**Hand-over after the visit to the switchgear builder**

They need a screened T-connector that joins one core of a 26/35 kV cable to a switchgear bushing. Three make a set. They expect 20,000 connectors a year. It is opened only when dead and earthed, and everything that can be touched must be at earth potential.

**Fits**
- Bushing to EN 50181 type C: cone 46 mm at the tip, 56 mm at the foot, 90 mm long; then a shoulder 70 mm across and 11 mm long, up to the mounting plate. M16 thread, 29 mm deep, good for 55 N m. The contact stands up to 1.5 mm proud.
- Copper conductor of 240 mm², 40 to 43 mm over the insulation, barrel to DIN 46235. Other cable sizes will follow, and they don't want to stock a whole connector for each.
- Earth lead with an M5 ring terminal.
- Fitters carry a 24 mm socket, 34 mm across.

**Ratings**
- 630 A, conductor at up to 90 °C; 35 kA for 1 s.
- 200 kV impulse; 117 kV AC for 5 minutes.
- The cable trench floods: IP67.

**Room**
- Bushings stand side by side at 125 mm, with 10 mm kept free between connectors: 115 mm wide at most.
- At most 250 mm out from the plate when fitted. It must go on and come off within 420 mm of the plate.
- It ends within 280 mm below the bushing's axis, above the cable clamp.
- At most 4 kg on each bushing.

**Service**
- The fitter must be able to check that the cable is dead before reaching any conductor.
- They test the cable's sheath with the connectors in place.

**Cost:** €55 at the factory, with all fittings.

**Us:** a cable-accessory maker with rubber presses, resin casting, a toolroom and a high-voltage test bay. Regular suppliers do castings, forgings, stampings, machining, plastics, springs, fasteners and plating.

**Design reasoning**

## What the voltage and the fault ask for

The cable puts 26 kV between conductor and earth, and 200 kV in an impulse. Any air left in series with rubber sees about three times the rubber's field. With 10 mm of rubber round a live tube 59 mm across, the field at the tube is 26 / (29.5 × ln(39.5/29.5)) = 3.0 kV/mm. An air gap there would see about 9 kV/mm, and air breaks down at about 3. So the field must lie wholly in solid insulation, and the air round the bolted joint must have live surfaces on all sides.

The other cases are 630 A, 35 kA for 1 s, 55 N m on an M16 thread, and water over the whole joint.

## Choosing the layout

| Question | Chosen | Alternative | Why it loses |
|---|---|---|---|
| Cable sizes | one body, with an adapter for each cable | a body bored for each cable | every size needs new cores for the large moulds and another body in stock, against two small moulds for an adapter |
| Closing the rear | solid insulating plug | earthed cap alone | about 70 mm of air from the nut to the cap; the 250 mm limit adds 27 at most, and 200 kV needs over 300 |
| Fastener | stud and nut | bolt from the rear | shortens the pull by 51 mm, but leaves no thread for the plug |
| Earthed outside | conductive rubber, bonded | metal case | any gap under it sees about 7 kV/mm |
| Lug | forged copper | flattened tube | see below |

The cost aim settles the shared body and the forged lug.

## Getting the current through the palm

A 29 mm tube with a 21.5 mm bore has 297 mm² of copper. Flattened to 7.5 mm and drilled 17 mm for the M16, it keeps 297.5 − 127.5 = 170 mm². At 35 kA for 1 s, or 206 A/mm², that section would warm from 90 °C by 324.5 × (exp((206/226)²) − 1) = 420 K, inside rubber.

A forged palm, 14 mm thick with raised pads to 16 mm, has about 344 mm² beside its hole. The barrel is then the smallest section: 630/297 = 2.1 A/mm² in service, and 118 A/mm² in the fault, which by the same sum warms it by about 100 K. Milling the lug from a 29 × 40 × 121 mm block would start with 1.25 kg of copper for a part of about 0.4 kg.

The nut at 55 N m pulls 55 / (0.15 × 0.016) = 23 kN. On the M16's 157 mm² that is 146 MPa, low for tempered 42CrMo4. Under the 32 mm washer the copper carries 23,000/577 = 40 MPa. A conical washer keeps the load as the joint warms and cools.

The stud enters the bushing 26 of the 29 mm. Its 14 mm flats stand just outside the bushing for tightening, and then disappear into the palm's hole.

## Hiding the air round the joint

An inner screen of conductive EPDM, about 6 mm thick, surrounds lug and nut. It presses on the palm's rim and touches the barrel's shoulder, so it takes their voltage. Its three ends would concentrate the field if they were sharp, so each is a round bead of 3 mm radius, with its tip lifted into the moulded rubber.

Two ramps in the screen steer the palm into a 17 mm slot, and a land stops it on the bushing's axis. Below the barrel 7 mm stay free, because crimping lengthens it by up to 6.

## Three joints that must hold no air

Each sliding joint is rubber under stretch:

- **Bushing:** the socket is 1.5 mm smaller than the cone across its diameter. The insulating joint is about 68 mm long.
- **Plug:** the same taper and squeeze, over about 57 mm.
- **Adapter:** 62 mm across in a 60 mm leg, with a 36 mm bore on a 40 to 43 mm cable.

The adapter holds a stress cone. It grips the cable's screen, stops with a 1 mm step on the cut edge, lies on bare insulation for 10 mm, then flares at 30° to a round rim. From rim to inner screen I want the bushing's 68 mm. That makes the adapter 137 mm long and ends the leg at 245 mm, inside the 280.

## Leg thickness and mass

From the bore outwards the leg is 30 mm in radius, then 6 of screen, 12.5 of insulation and 2.5 of jacket: 102 mm across. A straight leg that filled the 115 mm would add about 0.6 litre of rubber, or 0.7 kg, and pass 4 kg. So the leg stays at 102 and tapers to 81 mm below the inner screen.

## Proving it dead, and testing the sheath

The plug carries two brass parts with 11.4 mm of epoxy between them. The inner one screws onto the stud. The outer one is a 24 mm hexagon, coupled to the live side as a small capacitor. With the cap off, a detector on it shows whether the cable is live. Until then the bare head may float at some kilovolts, so the instructions in the box forbid a hand on it: the cap is drawn by its eye, and the detector applied, with an insulating stick; its hook in the eye's 7 mm hole and its room in front of the plate have to be tried. With the cap on, the cap's cup earths it.

The jacket stops 12 mm short of the leg's end. This ring of bare insulation separates it from the cable's screen, so the sheath can be tested.

## Materials and processes at 20,000 a year

| Piece | Material | Process | What it asks of the shape |
|---|---|---|---|
| Inner screen | conductive EPDM | pressed on three cores | beads formed whole in the cores, no gate |
| Jacket | conductive EPDM | injection moulded | parting and earthing eye in the plane of the T; thin wall that strips off its cores |
| Insulation | EPDM | injected between those two | smooth cones without a parting line |
| Stress cone | conductive EPDM | moulded | gate and parting at the tail, outside the field |
| Cable adapter | EPDM | moulded over the cone | one mandrel, smooth bore |
| Rear cap | conductive EPDM | moulded | a bead that strips |
| Lug | ETP copper | hot forged, faced, drilled, tinned | 5° draft, round edges |
| Stud | 42CrMo4 | turned, milled, zinc plated | chamfered ends |
| Insulating plug | cast epoxy | pressure gelation round the brass | taper serves as draft |
| Plug insert, plug head | C360 brass | turned and knurled; hexagon milled | domed inner ends |

The ISO 4032 M16 nut and the conical washer, 16.4 × 32 × 2.8 mm, are bought.

## From press to switchgear

1. Mould the inner screen and the jacket, load both on cores and inject the insulation.
2. Mould the adapter over its cone; cast the plug round its brass.
3. On site, pack the cut edge of the cable's screen with silicone grease, slide the greased adapter onto the stripped cable and crimp the lug.
4. Push both up the leg until the palm meets its land and the adapter's tail is flush with the mouth.
5. Screw the stud into the bushing and push the body on.
6. Fit washer and nut from the rear with the deep socket, then the plug at 40 N m, whose insert locks on the nut.
7. Snap on the cap, seal the cable entry with mastic and tape, and connect the earth lead.

## Check against the brief

| Target | Verdict |
|---|---|
| Type C bushing, M16 | met: 1.5 mm squeeze on the cone, stud 26 mm into 29 |
| Cable 40 to 43 mm, other sizes later | met: 36 mm bore; only adapter and lug change |
| M5 earth terminal | open: the eye has a 5 mm hole, but the M5 screw, washers and nut that clamp the terminal aren't in the model yet and must be added |
| 24 mm socket, 34 mm across | met with a deep socket: the plug's well is 37 mm, but the stud stands 17.4 mm past the nut, so the socket must be 14.8 + 17.4 = 32.2 mm deep inside. We send each fitter one with the first delivery, at least 33 mm deep inside and at most 34 mm across |
| 630 A | to be tested; 2.1 A/mm² in the lug |
| 35 kA, 1 s | missed by the cable; about 100 K in the barrel, to be tested, but the cable's own 240 mm² conductor, at 146 A/mm², warms by about 168 K, from 90 to 258 °C, past the 250 °C usual for cable insulation. The buyer must choose: clear the fault within (226 × 240/35,000)² × ln(484.5/324.5) = 0.96 s, or take 300 mm² cable with its own lug and adapter |
| 200 kV impulse, 117 kV AC | to be tested |
| IP67 | to be tested |
| Outside at earth potential | met with the cap on and the earth lead connected; the bare 12 mm ring surrounds the stress cone's earthed tail and is taped over. Missed with the cap off, while the head may float: it needs a guard that admits only the detector, unless the buyer, still to be asked, takes the stick as enough |
| 115 mm wide | met: 102, and about √(102² + 43² − 36² + 62² − 60²) = 106 where the adapter on a 43 mm cable stretches the leg |
| 250 mm from the plate | met: 222.5, over the cap's pulling eye |
| On and off within 420 mm | met: 207.5 of body + 153.5 to clear the stud = 361 |
| 280 mm below the axis | met by the leg: just over 245; not shown for the seal, whose mastic and tape must reach the cable's sheath in the 35 mm left, so the sheath's cut has to be laid out |
| 4 kg | met: about 3.4 |
| Check that it is dead | to be tested with the fitters' detector and stick |
| Sheath test in place | to be tested; 12 mm break |
| €55 | not costed; shared body, forged lug and bought nut and washer serve it, but suppliers' prices and our own press and casting times have to be added up before release |

**Weak spots I accept**
- The plug's joint is the shortest of the three. Matching the bushing's would add 11 mm of body.
- The beads carry the highest field, an estimated 30 to 35 kV/mm at 200 kV. It lies in moulded rubber, not along a joint, but the impulse test must prove it.
- A small ring of air can remain at the cut edge of the cable's screen. It can discharge in service and erode the insulation, so the fitter packs that edge with silicone grease, which comes with the adapter, and a partial-discharge test must show that it stays filled. The model below has no answer to the cable's heat in the fault, no guard over the plug's head, no screw for the earth terminal and no eye proved with the stick; this test, all else that the table shows as missed, open or still to be done, the buyer's choice of cable or fault time and the stick for the cap hold up its release.
- The stud that carries the plug lengthens the pull.
- The cable seal depends on the fitter's mastic and tape.

design.py (build123d, millimetres) builds the pieces and their assembly, and ends with product, the parts list, where each made piece names the folder of its shop programs. Its other words: bodies: what moves as one, the first standing still; joins: how the copies of a body hold; joints: a tree, each at 0 in the pose drawn; after: joints that move first; holds_by: the pair that keeps a setting, or hand, or load; stops: copies that meet at the end of a range; order: each copy with the way it comes from, and how far; show: about six seconds of the product at work; stands: false if it is held, hung or bolted down; mounted: what a wall, door or bench holds; comes_out: pulls right out; hosted: borne by the machine named in part_of; part_of: the larger machine; in_place: wound, tied or threaded where it sits; yearly: how many are made in a year; spec: the ratings, loads, sizes and flows of such a product; tools: tool points with their payload.

FILE: design.py
"""35 kV, 630 A screened T-connector with its fittings in place; cable, bushing and earth lead belong to the site."""

from functools import cache
from math import radians, tan

from build123d import *


# Type C outer cone, EN 50181
CONE_TIP_R, CONE_FOOT_R, CONE_L = 23, 28, 90
SHOULDER_R, SHOULDER_L, CONTACT_PROUD = 35, 11, 1.5
THREAD, PITCH = 16, 2
SQUEEZE = 0.75  # a side, by which the cones and the palm stretch the rubber
GRIP = 0.5  # a side, by which the bushing's shoulder and the cap's spigot stretch it

# Compression lug for M16, with the 240 mm2 barrel of DIN 46235
PALM_R, PALM_T, PALM_END, PALM_HOLE, PALM_DRAFT, PALM_EDGE = 20, 14, -65, 17, 5, 2
PAD_R, PAD_Z, FORGE_STOCK = 17.5, 8, 1  # raised contact faces, wider than the washer
BARREL_R, BARREL_TOP, BARREL_END = 14.5, -40, -101
BARREL_BORE, BARREL_DEPTH, BARREL_POINT, BARREL_CHAMFER = 21.5, 60, 3.9, 1

# Body: the crossbar lies along X, the leg along -Y, and their axes cross at the origin
TIP_X = PAD_Z + CONTACT_PROUD
FOOT_X = TIP_X + CONE_L
FRONT_X, REAR_X = FOOT_X + SHOULDER_L, -97
BAR_R, NECK_R, COLLAR_R = 42, 38, 41.5
STEP_X, STEP_L, COLLAR_X, COLLAR_RISE = 60.5, 5, 91.5, 3
NOSE_R, LEG_R, CUFF_R = 38, 51, 40.5
NOSE_Y, BELLY_Y, TAPER_Y, WRIST_Y, MOUTH_Y = 10, -50, -128, -220, -245
BLEND, BORE_R, LEAD_IN = 3, 30, 3
RIDGES, RIDGE_PITCH, RIDGE_R, RIDGE_DEPTH = 3, 4, 41.5, 1.5
CUFF_Y = MOUTH_Y + RIDGES * RIDGE_PITCH
EYE_TOP, EYE_ROOT, EYE_TIP, EYE_CORNER, EYE_BLEND = -125, (45, -175), (70, -175), 7, 5
EYE_T, EYE_EDGE, EYE_HOLE, EYE_AT = 7, 1.5, 5, (57.5, -164)
SEAM_W, SEAM_H = 0.6, 0.3
COLLAR_BORE_R, MOUTH_R = SHOULDER_R - GRIP, BORE_R + LEAD_IN / 2
JACKET, COLLAR_WALL = 2.5, 1.5  # the wall thins round the collar
LIP_R, LIP_L = 32, 3  # the jacket turns in at the rear; this lip holds and earths the cap
RECESS_R, RECESS_L = 34, 8  # room behind the lip for the cap's bead

# Inner screen
SLEEVE_R, SLEEVE_X, THROAT_R, THROAT_Y = 29.5, 33, 26, -32
SCREEN_R, SCREEN_Y, WAIST_R, WAIST_Y = 36, -129, 31, -46
BEAD, BEAD_DIP = 3, 0.4  # its ends are full round, and leave each bore at a shallow angle
CHAMBER_R, SEAT_Y = 25, BARREL_END - 7  # the barrel grows by up to 6 as it is crimped
SLOT_T, SLOT_R, SLOT_Y, RAMP_Y = 2 * PAD_Z + 1, PALM_R + 1, -26, -72  # the ramps end up pressing on the barrel's shoulder
LAND_R, LAND_X = PALM_R - SQUEEZE, 6  # the land stops the palm on the axis and takes its voltage

# Cable adapter for 40 to 43 mm over the insulation; z runs from its tail, which is flush with the mouth when it is home
ADAPTER_R, ADAPTER_L, ADAPTER_NOSE, CABLE_R = BORE_R + 1, SEAT_Y - MOUTH_Y, 5, 18
TAIL_L, TAIL_EDGE, FUNNEL_R, FUNNEL_L = 12, 1, 28, 7  # the funnel leads the cable in and takes the mastic
TAIL_BORE_R, OVERLAP = CABLE_R + 1, 20  # the step stops on the cut edge of the cable's screen
BRIDGE = 10  # the stress cone lies on the cable's insulation for this length past the cut
FLARE_R, FLARE_ANGLE, FLARE_BEND, FLARE_RIM = 28, 30, 30, 2.5

# Bolted joint
HEX_AF, HEX_CHAMFER, NUT_H = 24, 1.2, 14.8  # nut and plug take one spanner
WASHER_BORE, WASHER_D, WASHER_T = 16.4, 32, 2.8
STUD_L, STUD_FRONT, STUD_REAR, STUD_CHAMFER = 77, 26, 37, 1.5
FLATS_AF, FLATS_L, STUD_SLOT_W, STUD_SLOT_DEPTH = 14, 10, 2, 3
FLATS_Z = (STUD_FRONT + STUD_L - STUD_REAR - FLATS_L) / 2
STUD_X, WASHER_X = PAD_Z + STUD_FRONT, -PAD_Z
NUT_X = WASHER_X - WASHER_T
INSERT_X = NUT_X - NUT_H

# Insulating plug, its brass parts and the cap
PLUG_X, POCKET_R, WELL_R, WELL_DEPTH = -12, 14.5, 18.5, 10.5
KNURL_L, RAMP_L = 9, 2  # both knurls are drawn plain; the live one ends where the inner screen shades it
INSERT_KNURL_R, INSERT_R, INSERT_L, INSERT_DOME = 13, 14, 33, 8
TAP_DRILL, TAP_DEPTH, TAP_MOUTH, DRILL_DEPTH, DRILL_POINT = 14, 25, 0.5, 28, 2.5
HEAD_KNURL_R, HEAD_R, HEAD_L, HEAD_DOME = 15, 16, 26.5, 5
HEX_R, HEX_L = 13.5, 10  # the hexagon's corners are turned, and centre the head in the mould
HEAD_X = REAR_X + WELL_DEPTH - HEX_L  # its shoulder is flush with the floor of the well
CAP_R, CAP_T, CAP_CROWN, CAP_PRESS = 36, 2.4, 2.8, 0.3  # its rim presses on the jacket's end
SPIGOT_R, SPIGOT_BORE_R, SPIGOT_L, CATCH = LIP_R + GRIP, LIP_R - 2.5, RECESS_L - 0.5, 1.2
VENTS, VENT_W, VENT_R = 2, 3, LIP_R - 1  # air leaves by these grooves and lifts the rim
CUP_R, CUP_BORE_R, CUP_L = 15.5, HEX_R - 1, WELL_DEPTH - 0.5
PULL_R, PULL_HOLE, PULL_T, PULL_X = 7, 7, 4, 8

STANDING = (Align.CENTER, Align.CENTER, Align.MIN)


def cone_r(x):
    """Radius of the type C cone at x; the rear socket mirrors the front one."""
    return CONE_TIP_R + (CONE_FOOT_R - CONE_TIP_R) * (abs(x) - TIP_X) / CONE_L


def profile(*corners, on=Plane.XY):
    """A sketch through its corners; a third number is the radius of that corner."""
    with BuildSketch() as sketch:
        Polygon(*[corner[:2] for corner in corners], align=None)
        for a, b, *radius in corners:
            if radius:
                fillet(sketch.vertices().sort_by_distance((a, b, 0))[0], radius[0])
    return on * sketch.sketch


def bar_profile(inset):
    """Half the crossbar, out to the face that lies inset under its outside."""
    bar, neck, collar = BAR_R - inset, NECK_R - inset, COLLAR_R - min(inset, COLLAR_WALL)
    rear, shift = REAR_X + (LIP_L if inset > 0 else 0), inset / 2
    return profile(
        (rear, 0), (FRONT_X, 0), (FRONT_X, collar),
        (COLLAR_X + COLLAR_RISE + shift, collar, 2), (COLLAR_X + shift, neck, 1.5),
        (STEP_X + STEP_L - shift, neck, 2), (STEP_X - shift, bar, 2), (rear, bar, 1))


def leg_profile(inset):
    """Half the leg: it swells out of the crossbar, runs straight and tapers to a short straight wrist."""
    nose, wrist, cuff = (NOSE_R - inset, NOSE_Y), (CUFF_R - inset, WRIST_Y), (CUFF_R - inset, CUFF_Y)
    belly, taper = (LEG_R - inset, BELLY_Y), (LEG_R - inset, TAPER_Y)
    with BuildSketch() as sketch:
        with BuildLine():
            Polyline(nose, (0, NOSE_Y), (0, CUFF_Y), cuff, wrist, taper, belly)
            TangentArc(belly, nose, tangent=(0, 1))
        make_face()
    return sketch.sketch


@cache
def tee(inset):
    """Crossbar and leg, blended into one."""
    with BuildPart() as part:
        revolve(leg_profile(inset), Axis.Y)
        revolve(bar_profile(inset), Axis.X)
        fillet(part.edges(Select.NEW).filter_by(GeomType.BSPLINE), BLEND + inset)
    return part.part


@cache
def jacket_form():
    """The jacket's outside: the T, its earthing eye and the seam along the parting."""
    heel = EYE_ROOT[1] - 2 * EYE_BLEND
    eye = profile((CUFF_R, EYE_TOP), (CUFF_R, heel), (EYE_ROOT[0] - 1, heel), (*EYE_ROOT, EYE_BLEND),
                  (*EYE_TIP, EYE_CORNER), (LEG_R - 1, EYE_TOP))
    with BuildPart() as part:
        extrude(eye, EYE_T / 2, both=True)
        fillet(part.edges().filter_by(Axis.Z, reverse=True), EYE_EDGE)
        add(tee(0))  # the eye's faces meet the leg without their small blend
        with BuildSketch():
            bar, leg = bar_profile(-SEAM_H), leg_profile(-SEAM_H)
            add([bar, bar.mirror(Plane.XZ), leg, leg.mirror(Plane.YZ)])
            offset(eye, SEAM_H, mode=Mode.ADD)
        extrude(amount=SEAM_W / 2, both=True)
        with Locations(EYE_AT):
            Hole(EYE_HOLE / 2)
    return part.part


def make_jacket():
    with BuildPart() as part:
        add(jacket_form())
        add([tee(JACKET), sockets()], mode=Mode.SUBTRACT)
    return part.part


def sockets():
    """The bore of the crossbar: EN 50181 type C socket in front, then the palm's land, the plug's socket and the cap's seat."""
    tip, seat, lip = CONE_TIP_R - SQUEEZE, REAR_X + RECESS_L, REAR_X + LIP_L
    with BuildPart() as part:
        revolve(profile(
            (REAR_X, 0), (FRONT_X, 0), (FRONT_X, COLLAR_BORE_R), (FOOT_X, COLLAR_BORE_R, 1),
            (FOOT_X, CONE_FOOT_R - SQUEEZE, LEAD_IN), (TIP_X, tip),
            (PAD_Z, tip), (LAND_X, LAND_R), (-LAND_X, LAND_R), (-PAD_Z, tip),
            (-TIP_X, tip), (seat, cone_r(seat) - SQUEEZE),
            (seat, RECESS_R), (lip, RECESS_R), (lip, LIP_R), (REAR_X, LIP_R)), Axis.X)
    return part.part


def leg_bore():
    """The bore of the leg: cable entry, seat for the adapter, and a lug chamber whose two ramps steer the palm into its slot."""
    with BuildPart() as part:
        revolve(profile(
            (0, 0), (0, MOUTH_Y), (MOUTH_R, MOUTH_Y), (BORE_R, MOUTH_Y + LEAD_IN, 4), (BORE_R, SEAT_Y),
            (CHAMBER_R, SEAT_Y), (CHAMBER_R, WAIST_Y), (SLOT_R, SLOT_Y), (SLOT_R, 0)), Axis.Y)
        ramp = profile((SLOT_T / 2, 0), (SLOT_T / 2, SLOT_Y, 8), (CHAMBER_R + 1, RAMP_Y), (CHAMBER_R + 1, 0))
        extrude([*ramp.faces(), *ramp.mirror(Plane.YZ).faces()], CHAMBER_R + 1, both=True, mode=Mode.SUBTRACT)
    return part.part


def screen_form():
    """The inner screen's outside; at each of its three ends a round bead lifts it off the sliding joint."""
    root, heel, swell = SLEEVE_X - BEAD - 1, SCREEN_Y + BEAD + 1, SEAT_Y + 6
    under = cone_r(root) - SQUEEZE - BEAD_DIP
    end = [(root, 0), (root, under), (SLEEVE_X, under, BEAD), (SLEEVE_X, SLEEVE_R, BEAD)]
    with BuildPart() as part:
        revolve(profile(*end, *[(-x, *rest) for x, *rest in reversed(end)]), Axis.X)
        revolve(profile(
            (0, 0), (0, heel), (BORE_R - BEAD_DIP, heel), (BORE_R - BEAD_DIP, SCREEN_Y, BEAD), (SCREEN_R, SCREEN_Y, BEAD),
            (SCREEN_R, swell, 20), (WAIST_R, swell + 15, 20), (WAIST_R, WAIST_Y, 16), (THROAT_R, THROAT_Y, 5), (THROAT_R, 0)), Axis.Y)
    return part.part


def make_inner_screen():
    with BuildPart() as part:
        add(screen_form())
        add([sockets(), leg_bore()], mode=Mode.SUBTRACT)
    return part.part


def cuff_ring():
    """The ridged ring of bare insulation that ends the leg and breaks the screen."""
    ridge = profile(
        (0, 0), (RIDGE_R, 0, 1), (RIDGE_R, RIDGE_PITCH - 1, 1),
        (RIDGE_R - RIDGE_DEPTH, RIDGE_PITCH - 0.5), (RIDGE_R - RIDGE_DEPTH, RIDGE_PITCH), (0, RIDGE_PITCH))
    with BuildPart() as part:
        with BuildSketch() as ridges:
            with Locations(*[(0, MOUTH_Y + n * RIDGE_PITCH) for n in range(RIDGES)]):
                add(ridge)
        revolve(axis=Axis.Y)
        with BuildSketch():  # the seam runs on over the ridges and the end face
            offset(ridges.sketch, SEAM_H, mode=Mode.ADD)
            with Locations((MOUTH_R + SEAM_W, CUFF_Y)):
                Rectangle(RIDGE_R, RIDGE_R, align=(Align.MIN, Align.MAX), mode=Mode.INTERSECT)
            mirror(about=Plane.YZ)
        extrude(amount=SEAM_W / 2, both=True)
    return part.part


def make_insulation():
    with BuildPart() as part:
        add([tee(JACKET), cuff_ring()])
        add([screen_form(), sockets(), leg_bore()], mode=Mode.SUBTRACT)
    return part.part


def adapter_form():
    """The adapter as a whole: a sleeve that fills the leg from its mouth to its seat."""
    with BuildPart() as part:
        revolve(profile(
            (FUNNEL_R, 0, 1), (ADAPTER_R, 0, TAIL_EDGE), (ADAPTER_R, ADAPTER_L - ADAPTER_NOSE, 4), (BORE_R - 1.5, ADAPTER_L),
            (CABLE_R, ADAPTER_L), (CABLE_R, OVERLAP), (TAIL_BORE_R, OVERLAP), (TAIL_BORE_R, FUNNEL_L, 4), on=Plane.XZ))
    return part.part


def make_cable_adapter():  # its insulating part
    knee = OVERLAP + BRIDGE + FLARE_BEND * tan(radians(FLARE_ANGLE / 2))
    peak = knee + (FLARE_R - CABLE_R) / tan(radians(FLARE_ANGLE))
    with BuildPart() as part:
        add(adapter_form())
        revolve(profile(
            (0, 0), (ADAPTER_R + 1, 0), (ADAPTER_R + 1, TAIL_L), (FLARE_R, TAIL_L, 1), (FLARE_R, peak, FLARE_RIM),
            (CABLE_R, knee, FLARE_BEND), (CABLE_R, OVERLAP), (0, OVERLAP), on=Plane.XZ), mode=Mode.SUBTRACT)
    return part.part


def make_stress_cone():  # its conductive part, which bridges the screen's cut and then flares to a round rim
    with BuildPart() as part:
        add(adapter_form())
        add(make_cable_adapter(), mode=Mode.SUBTRACT)
    return part.part


def lug_forging():
    """Palm and solid barrel, with stock on the contact pads and on the barrel's end."""
    pad_h, end, shoulder = PAD_Z + FORGE_STOCK - PALM_T / 2, BARREL_END - FORGE_STOCK, BARREL_TOP + 10
    with BuildPart() as part:
        with BuildSketch():
            with BuildLine():
                ThreePointArc((PALM_R, 0), (0, PALM_R), (-PALM_R, 0))
                FilletPolyline((-PALM_R, 0), (-PALM_R, -PALM_R), (0, PALM_END), (PALM_R, -PALM_R), (PALM_R, 0), radius=6)
            make_face()
        extrude(amount=PALM_T / 2, taper=PALM_DRAFT)
        fillet(part.edges().group_by(Axis.Z)[-1], PALM_EDGE)
        with Locations((0, 0, PALM_T / 2)):
            Cone(PAD_R, PAD_R - pad_h, pad_h, align=STANDING)
        mirror(about=Plane.XY)
        revolve(profile(
            (0, end - 2), (BARREL_R, end, 2), (BARREL_R, BARREL_TOP, 4), (PALM_T / 2 - 1, shoulder), (0, shoulder)), Axis.Y)
    return part.part


def make_lug():  # as supplied, before it is crimped on the conductor
    bore, floor = BARREL_BORE / 2, BARREL_END + BARREL_DEPTH
    with BuildPart() as part:
        add(lug_forging())
        with Locations((0, 0, PAD_Z + FORGE_STOCK), (0, 0, -PAD_Z - FORGE_STOCK)):
            Cylinder(PALM_R, 2 * FORGE_STOCK, mode=Mode.SUBTRACT)
        Hole(PALM_HOLE / 2)
        split(bisect_by=Plane.XZ.offset(-BARREL_END), keep=Keep.BOTTOM)
        revolve(profile(
            (0, BARREL_END), (bore + BARREL_CHAMFER, BARREL_END), (bore, BARREL_END + BARREL_CHAMFER),
            (bore, floor), (0, floor + BARREL_POINT)), Axis.Y, mode=Mode.SUBTRACT)
    return part.part


def make_stud():  # M16 for the type C bushing
    with BuildPart() as part:
        Cylinder(THREAD / 2, STUD_L, align=STANDING)
        chamfer(part.edges().filter_by(GeomType.CIRCLE), STUD_CHAMFER)
        with Locations((0, 0, FLATS_Z)), GridLocations(0, FLATS_AF + THREAD, 1, 2):
            Box(THREAD, THREAD, FLATS_L, align=STANDING, mode=Mode.SUBTRACT)
        with Locations((0, 0, STUD_L - STUD_SLOT_DEPTH)):
            Box(THREAD, STUD_SLOT_W, STUD_SLOT_DEPTH, align=STANDING, mode=Mode.SUBTRACT)
    return part.part


def make_washer():  # conical, drawn pressed flat
    with BuildPart() as part:
        Cylinder(WASHER_D / 2, WASHER_T, align=STANDING)
        Hole(WASHER_BORE / 2)
    return part.part


def make_nut():
    over = HEX_AF / 2 + 2
    with BuildPart() as part:
        with BuildSketch():
            RegularPolygon(HEX_AF / 2, 6, major_radius=False)
        extrude(amount=NUT_H)
        revolve(profile(
            (THREAD / 2, 0), (HEX_AF / 2, 0), (over, HEX_CHAMFER), (over, NUT_H - HEX_CHAMFER), (HEX_AF / 2, NUT_H),
            (THREAD / 2, NUT_H), on=Plane.XZ), mode=Mode.INTERSECT)
    return part.part


def anchor(knurl, bulb, length, dome):
    """What is cast into the plug: a knurled shank that takes the torque, and a round bulb that the resin holds both ways."""
    with BuildPart() as part:
        revolve(profile((0, 0), (knurl, 0), (knurl, KNURL_L), (bulb, KNURL_L + RAMP_L), (bulb, length, dome), (0, length), on=Plane.XZ))
    return part.part


def insert_form():
    return anchor(INSERT_KNURL_R, INSERT_R, INSERT_L, INSERT_DOME)


def make_plug_insert():
    with BuildPart() as part:
        add(insert_form())
        revolve(profile(
            (0, 0), (THREAD / 2 + TAP_MOUTH, 0), (THREAD / 2, TAP_MOUTH), (THREAD / 2, TAP_DEPTH), (TAP_DRILL / 2, TAP_DEPTH),
            (TAP_DRILL / 2, DRILL_DEPTH), (0, DRILL_DEPTH + DRILL_POINT), on=Plane.XZ), mode=Mode.SUBTRACT)
    return part.part


def make_plug_head():  # spanner head and test point; the mould's core shuts on its shoulder
    with BuildPart() as part:
        with BuildSketch():
            RegularPolygon(HEX_AF / 2, 6, major_radius=False)
        extrude(amount=HEX_L)
        revolve(profile(
            (0, 0), (HEX_R - HEX_CHAMFER, 0), (HEX_R, HEX_CHAMFER), (HEX_R, HEX_L), (0, HEX_L), on=Plane.XZ), mode=Mode.INTERSECT)
        with Locations((0, 0, HEX_L)):
            add(anchor(HEAD_KNURL_R, HEAD_R, HEAD_L - HEX_L, HEAD_DOME))
    return part.part


INSERT_IN_PLUG = Pos(0, 0, PLUG_X - INSERT_X)
HEAD_IN_PLUG = Pos(0, 0, PLUG_X - HEAD_X) * Rot(180, 0, 0)


def make_insulating_plug():  # type C taper
    length, pocket = PLUG_X - REAR_X, PLUG_X - INSERT_X
    with BuildPart() as part:
        revolve(profile(
            (0, pocket), (POCKET_R, pocket), (POCKET_R + 0.5, 0, 1), (cone_r(PLUG_X), 0, LEAD_IN), (cone_r(REAR_X), length),
            (WELL_R + 0.5, length, 1), (WELL_R, length - WELL_DEPTH, 1), (0, length - WELL_DEPTH), on=Plane.XZ))
        add([INSERT_IN_PLUG * insert_form(), HEAD_IN_PLUG * make_plug_head()], mode=Mode.SUBTRACT)
    return part.part


def make_rear_cap():  # its bead snaps behind the jacket's lip, and its cup grips and earths the plug's head
    with BuildPart() as part:
        revolve(profile(
            (0, 0), (0, CUP_BORE_R), (3 - CUP_L, CUP_BORE_R), (-CUP_L, HEX_R + 0.5), (-CUP_L, CUP_R, 0.5), (0, CUP_R, 1),
            (0, SPIGOT_BORE_R, 1), (-SPIGOT_L, SPIGOT_BORE_R), (-SPIGOT_L, LIP_R - 0.5), (-LIP_L - 1, LIP_R + CATCH),
            (-LIP_L, LIP_R + CATCH), (-LIP_L, SPIGOT_R), (0, SPIGOT_R), (-CAP_PRESS, CAP_R), (CAP_T, CAP_R, 1.5),
            (CAP_CROWN, PULL_R + 3), (CAP_CROWN, 0)), Axis.X)
        with BuildSketch(Plane.YZ):
            with PolarLocations(VENT_R, VENTS):
                Rectangle(RECESS_R - VENT_R, VENT_W, align=(Align.MIN, Align.CENTER))
        extrude(amount=-SPIGOT_L, mode=Mode.SUBTRACT)
        with BuildSketch():
            with Locations((PULL_X, 0)):
                Circle(PULL_R)
                Rectangle(PULL_X - CAP_T, 2 * PULL_R, align=(Align.MAX, Align.CENTER))
                Circle(PULL_HOLE / 2, mode=Mode.SUBTRACT)
        extrude(amount=PULL_T / 2, both=True)
    return part.part


AXIS_Z = LEG_R
BODY = Pos(0, 0, AXIS_Z)
ADAPTER = Location((0, MOUTH_Y, AXIS_Z), (-90, 0, 0))  # fitted, it fills the mouth


def rearward(x):
    """A place on the crossbar's axis whose z points to the rear."""
    return Location((x, 0, AXIS_Z), (0, -90, 0))


if __name__ == "__main__":
    assembly = Compound(children=[
        BODY * make_jacket(),  # Jacket-1
        BODY * make_insulation(),  # Insulation-1
        BODY * make_inner_screen(),  # Inner screen-1
        ADAPTER * make_cable_adapter(),  # Cable adapter-1
        ADAPTER * make_stress_cone(),  # Stress cone-1
        rearward(0) * make_lug(),  # Lug-1
        rearward(STUD_X) * make_stud(),  # Stud-1
        rearward(WASHER_X) * make_washer(),  # Washer-1
        rearward(NUT_X) * make_nut(),  # Nut-1
        rearward(PLUG_X) * make_insulating_plug(),  # Insulating plug-1
        rearward(PLUG_X) * INSERT_IN_PLUG * make_plug_insert(),  # Plug insert-1
        rearward(PLUG_X) * HEAD_IN_PLUG * make_plug_head(),  # Plug head-1
        Location((REAR_X, 0, AXIS_Z), (0, 0, 180)) * make_rear_cap(),  # Rear cap-1
    ])

SCREEN_RUBBER = {"material": "rubber EPDM", "finish": "#484852 plastic"}  # carbon-loaded, conductive EPDM
INSULATING_RUBBER = {"material": "rubber EPDM", "finish": "#8b8a86 plastic"}
M16 = {"d": THREAD, "pitch": PITCH}
FRONT, BACK, DOWN = [1, 0, 0], [-1, 0, 0], [0, -1, 0]
STUD_END, CAP_OFF = STUD_X - STUD_L, CUP_L + 2 * PITCH
STUD_OFF, NUT_OFF, PLUG_OFF = (360 * run / PITCH for run in (STUD_FRONT, NUT_X - STUD_END, INSERT_X - STUD_END))  # until each is free

product = {
    "name": "35 kV screened T-connector",
    "yearly": 20000,
    "part_of": "switchgear",
    "stands": False,
    "mounted": ["Stud-1"],  # screwed into the bushing, against whose contact the nut clamps the lug; the bushing is left out
    "pieces": {
        "Jacket": {"folder": "jacket", **SCREEN_RUBBER},
        "Insulation": {"folder": "insulation", **INSULATING_RUBBER},
        "Inner screen": {"folder": "inner_screen", **SCREEN_RUBBER},
        "Cable adapter": {"folder": "cable_adapter", **INSULATING_RUBBER},
        "Stress cone": {"folder": "stress_cone", **SCREEN_RUBBER},
        "Lug": {"folder": "lug", "material": "copper ETP", "finish": "tin"},
        "Stud": {"folder": "stud", "material": "alloy steel 42CrMo4", "finish": "zinc steel", "threads": [
            {"male": True, **M16, "from": [0, 0, 0], "to": [0, 0, STUD_FRONT]},
            {"male": True, **M16, "from": [0, 0, STUD_L - STUD_REAR], "to": [0, 0, STUD_L]}]},
        "Washer": {"bought": "conical contact washer NF E 25-511 M16, 16.4 x 32 x 2.8", "material": "spring steel", "finish": "zinc steel", "grams": 13},
        "Nut": {"bought": "ISO4032 M16"},
        "Insulating plug": {"folder": "insulating_plug", "material": "cast epoxy", "finish": "#7a2f22 plastic"},
        "Plug insert": {"folder": "plug_insert", "material": "brass C360", "finish": "brass", "threads": [
            {"male": False, **M16, "from": [0, 0, 0], "to": [0, 0, TAP_DEPTH]}]},
        "Plug head": {"folder": "plug_head", "material": "brass C360", "finish": "brass"},
        "Rear cap": {"folder": "rear_cap", **SCREEN_RUBBER},
    },
    "bodies": {
        "body": ["Jacket-1"],
        "stud": ["Stud-1"],
        "nut": ["Nut-1"],
        "plug": ["Insulating plug-1", "Plug insert-1", "Plug head-1"],
        "cap": ["Rear cap-1"],
    },
    "joins": [
        ["Insulation-1", "Inner screen-1", "overmould"],
        ["Insulation-1", "Jacket-1", "overmould"],
        ["Cable adapter-1", "Stress cone-1", "overmould"],
        ["Cable adapter-1", "Insulation-1", "press"],
        ["Insulating plug-1", "Plug insert-1", "overmould"],
        ["Insulating plug-1", "Plug head-1", "overmould"],
    ],
    "joints": [
        # The stud is tightened by its flats in the bushing's thread before the body goes on
        {"name": "stud", "type": "screw", "on": "body", "moves": "stud", "at": [PAD_Z, 0, AXIS_Z], "axis": BACK, "pitch": PITCH,
         "range": [0, STUD_OFF], "after": {"cap": CAP_OFF, "plug": PLUG_OFF, "nut": NUT_OFF}, "comes_out": True, "hosted": True},
        {"name": "nut", "type": "screw", "on": "stud", "moves": "nut", "at": [NUT_X, 0, AXIS_Z], "axis": BACK, "pitch": PITCH,
         "range": [0, NUT_OFF], "after": {"cap": CAP_OFF, "plug": PLUG_OFF}, "comes_out": True, "holds_by": ["Nut-1", "Washer-1"]},
        {"name": "plug", "type": "screw", "on": "stud", "moves": "plug", "at": [INSERT_X, 0, AXIS_Z], "axis": BACK, "pitch": PITCH,
         "range": [0, PLUG_OFF], "after": {"cap": CAP_OFF}, "comes_out": True, "holds_by": ["Insulating plug-1", "Insulation-1"]},
        {"name": "cap", "type": "slide", "on": "body", "moves": "cap", "at": [REAR_X, 0, AXIS_Z], "axis": BACK,
         "range": [0, CAP_OFF], "comes_out": True, "holds_by": ["Rear cap-1", "Jacket-1"]},
    ],
    "stops": [{"joint": "plug", "at": 0, "between": ["Plug insert-1", "Nut-1"]}, {"joint": "nut", "at": 0, "between": ["Nut-1", "Washer-1"]}],
    "order": [
        {"put": ["Inner screen-1"]},
        {"put": ["Jacket-1"], "from": [0, 1, 0], "travel": 300},  # stretched over the screen; the mould's cores then centre both
        {"put": ["Insulation-1"], "in_place": "poured"},  # injected in the mould
        {"put": ["Lug-1"], "from": DOWN, "travel": 270},  # lug and adapter go in together, on the cable
        {"group": "adapter", "steps": [{"put": ["Stress cone-1"]}, {"put": ["Cable adapter-1"], "in_place": "poured"}]},  # injected
        {"put": ["@adapter"], "from": DOWN, "travel": 150},
        {"put": ["Stud-1"], "from": FRONT, "travel": 160},  # it stands in the bushing, and the body is pushed onto it
        {"put": ["Washer-1"], "from": BACK, "travel": 100},
        {"put": ["Nut-1"], "from": BACK, "travel": 100},
        {"group": "plug", "steps": [{"put": ["Plug insert-1", "Plug head-1"]}, {"put": ["Insulating plug-1"], "in_place": "poured"}]},
        {"put": ["@plug"], "from": BACK, "travel": 100},
        {"put": ["Rear cap-1"], "from": BACK, "travel": 30},
    ],
    "show": [
        {"move": {"cap": CAP_OFF}, "seconds": 1},
        {"move": {"plug": 2 * 360}, "seconds": 2},
        {"move": {"plug": 0}, "seconds": 2},
        {"move": {"cap": 0}, "seconds": 1},
    ],
    "spec": {
        "volts": 35000, "amps": 630, "hz": 50, "ka": 35, "bil_kv": 200, "watts_lost": 8, "grams": 3400,
        "ip": 67,  # on its bushing, with mastic in the adapter's funnel and tape from the ridged cuff to the cable's sheath
        "loads": [{"joint": "nut", "newton_metres": 55}, {"joint": "plug", "newton_metres": 40}],
        "mates": [["Inner screen-1", "elbow C", [FOOT_X, 0, AXIS_Z], BACK], ["Lug-1", "lug M16"], ["Stud-1", "stud M16"]],
        "swap": {"pull": BACK, "grip": "Jacket-1", "release": "nut", "live": False, "tools": True},  # 155 back, to clear the stud
    },
}
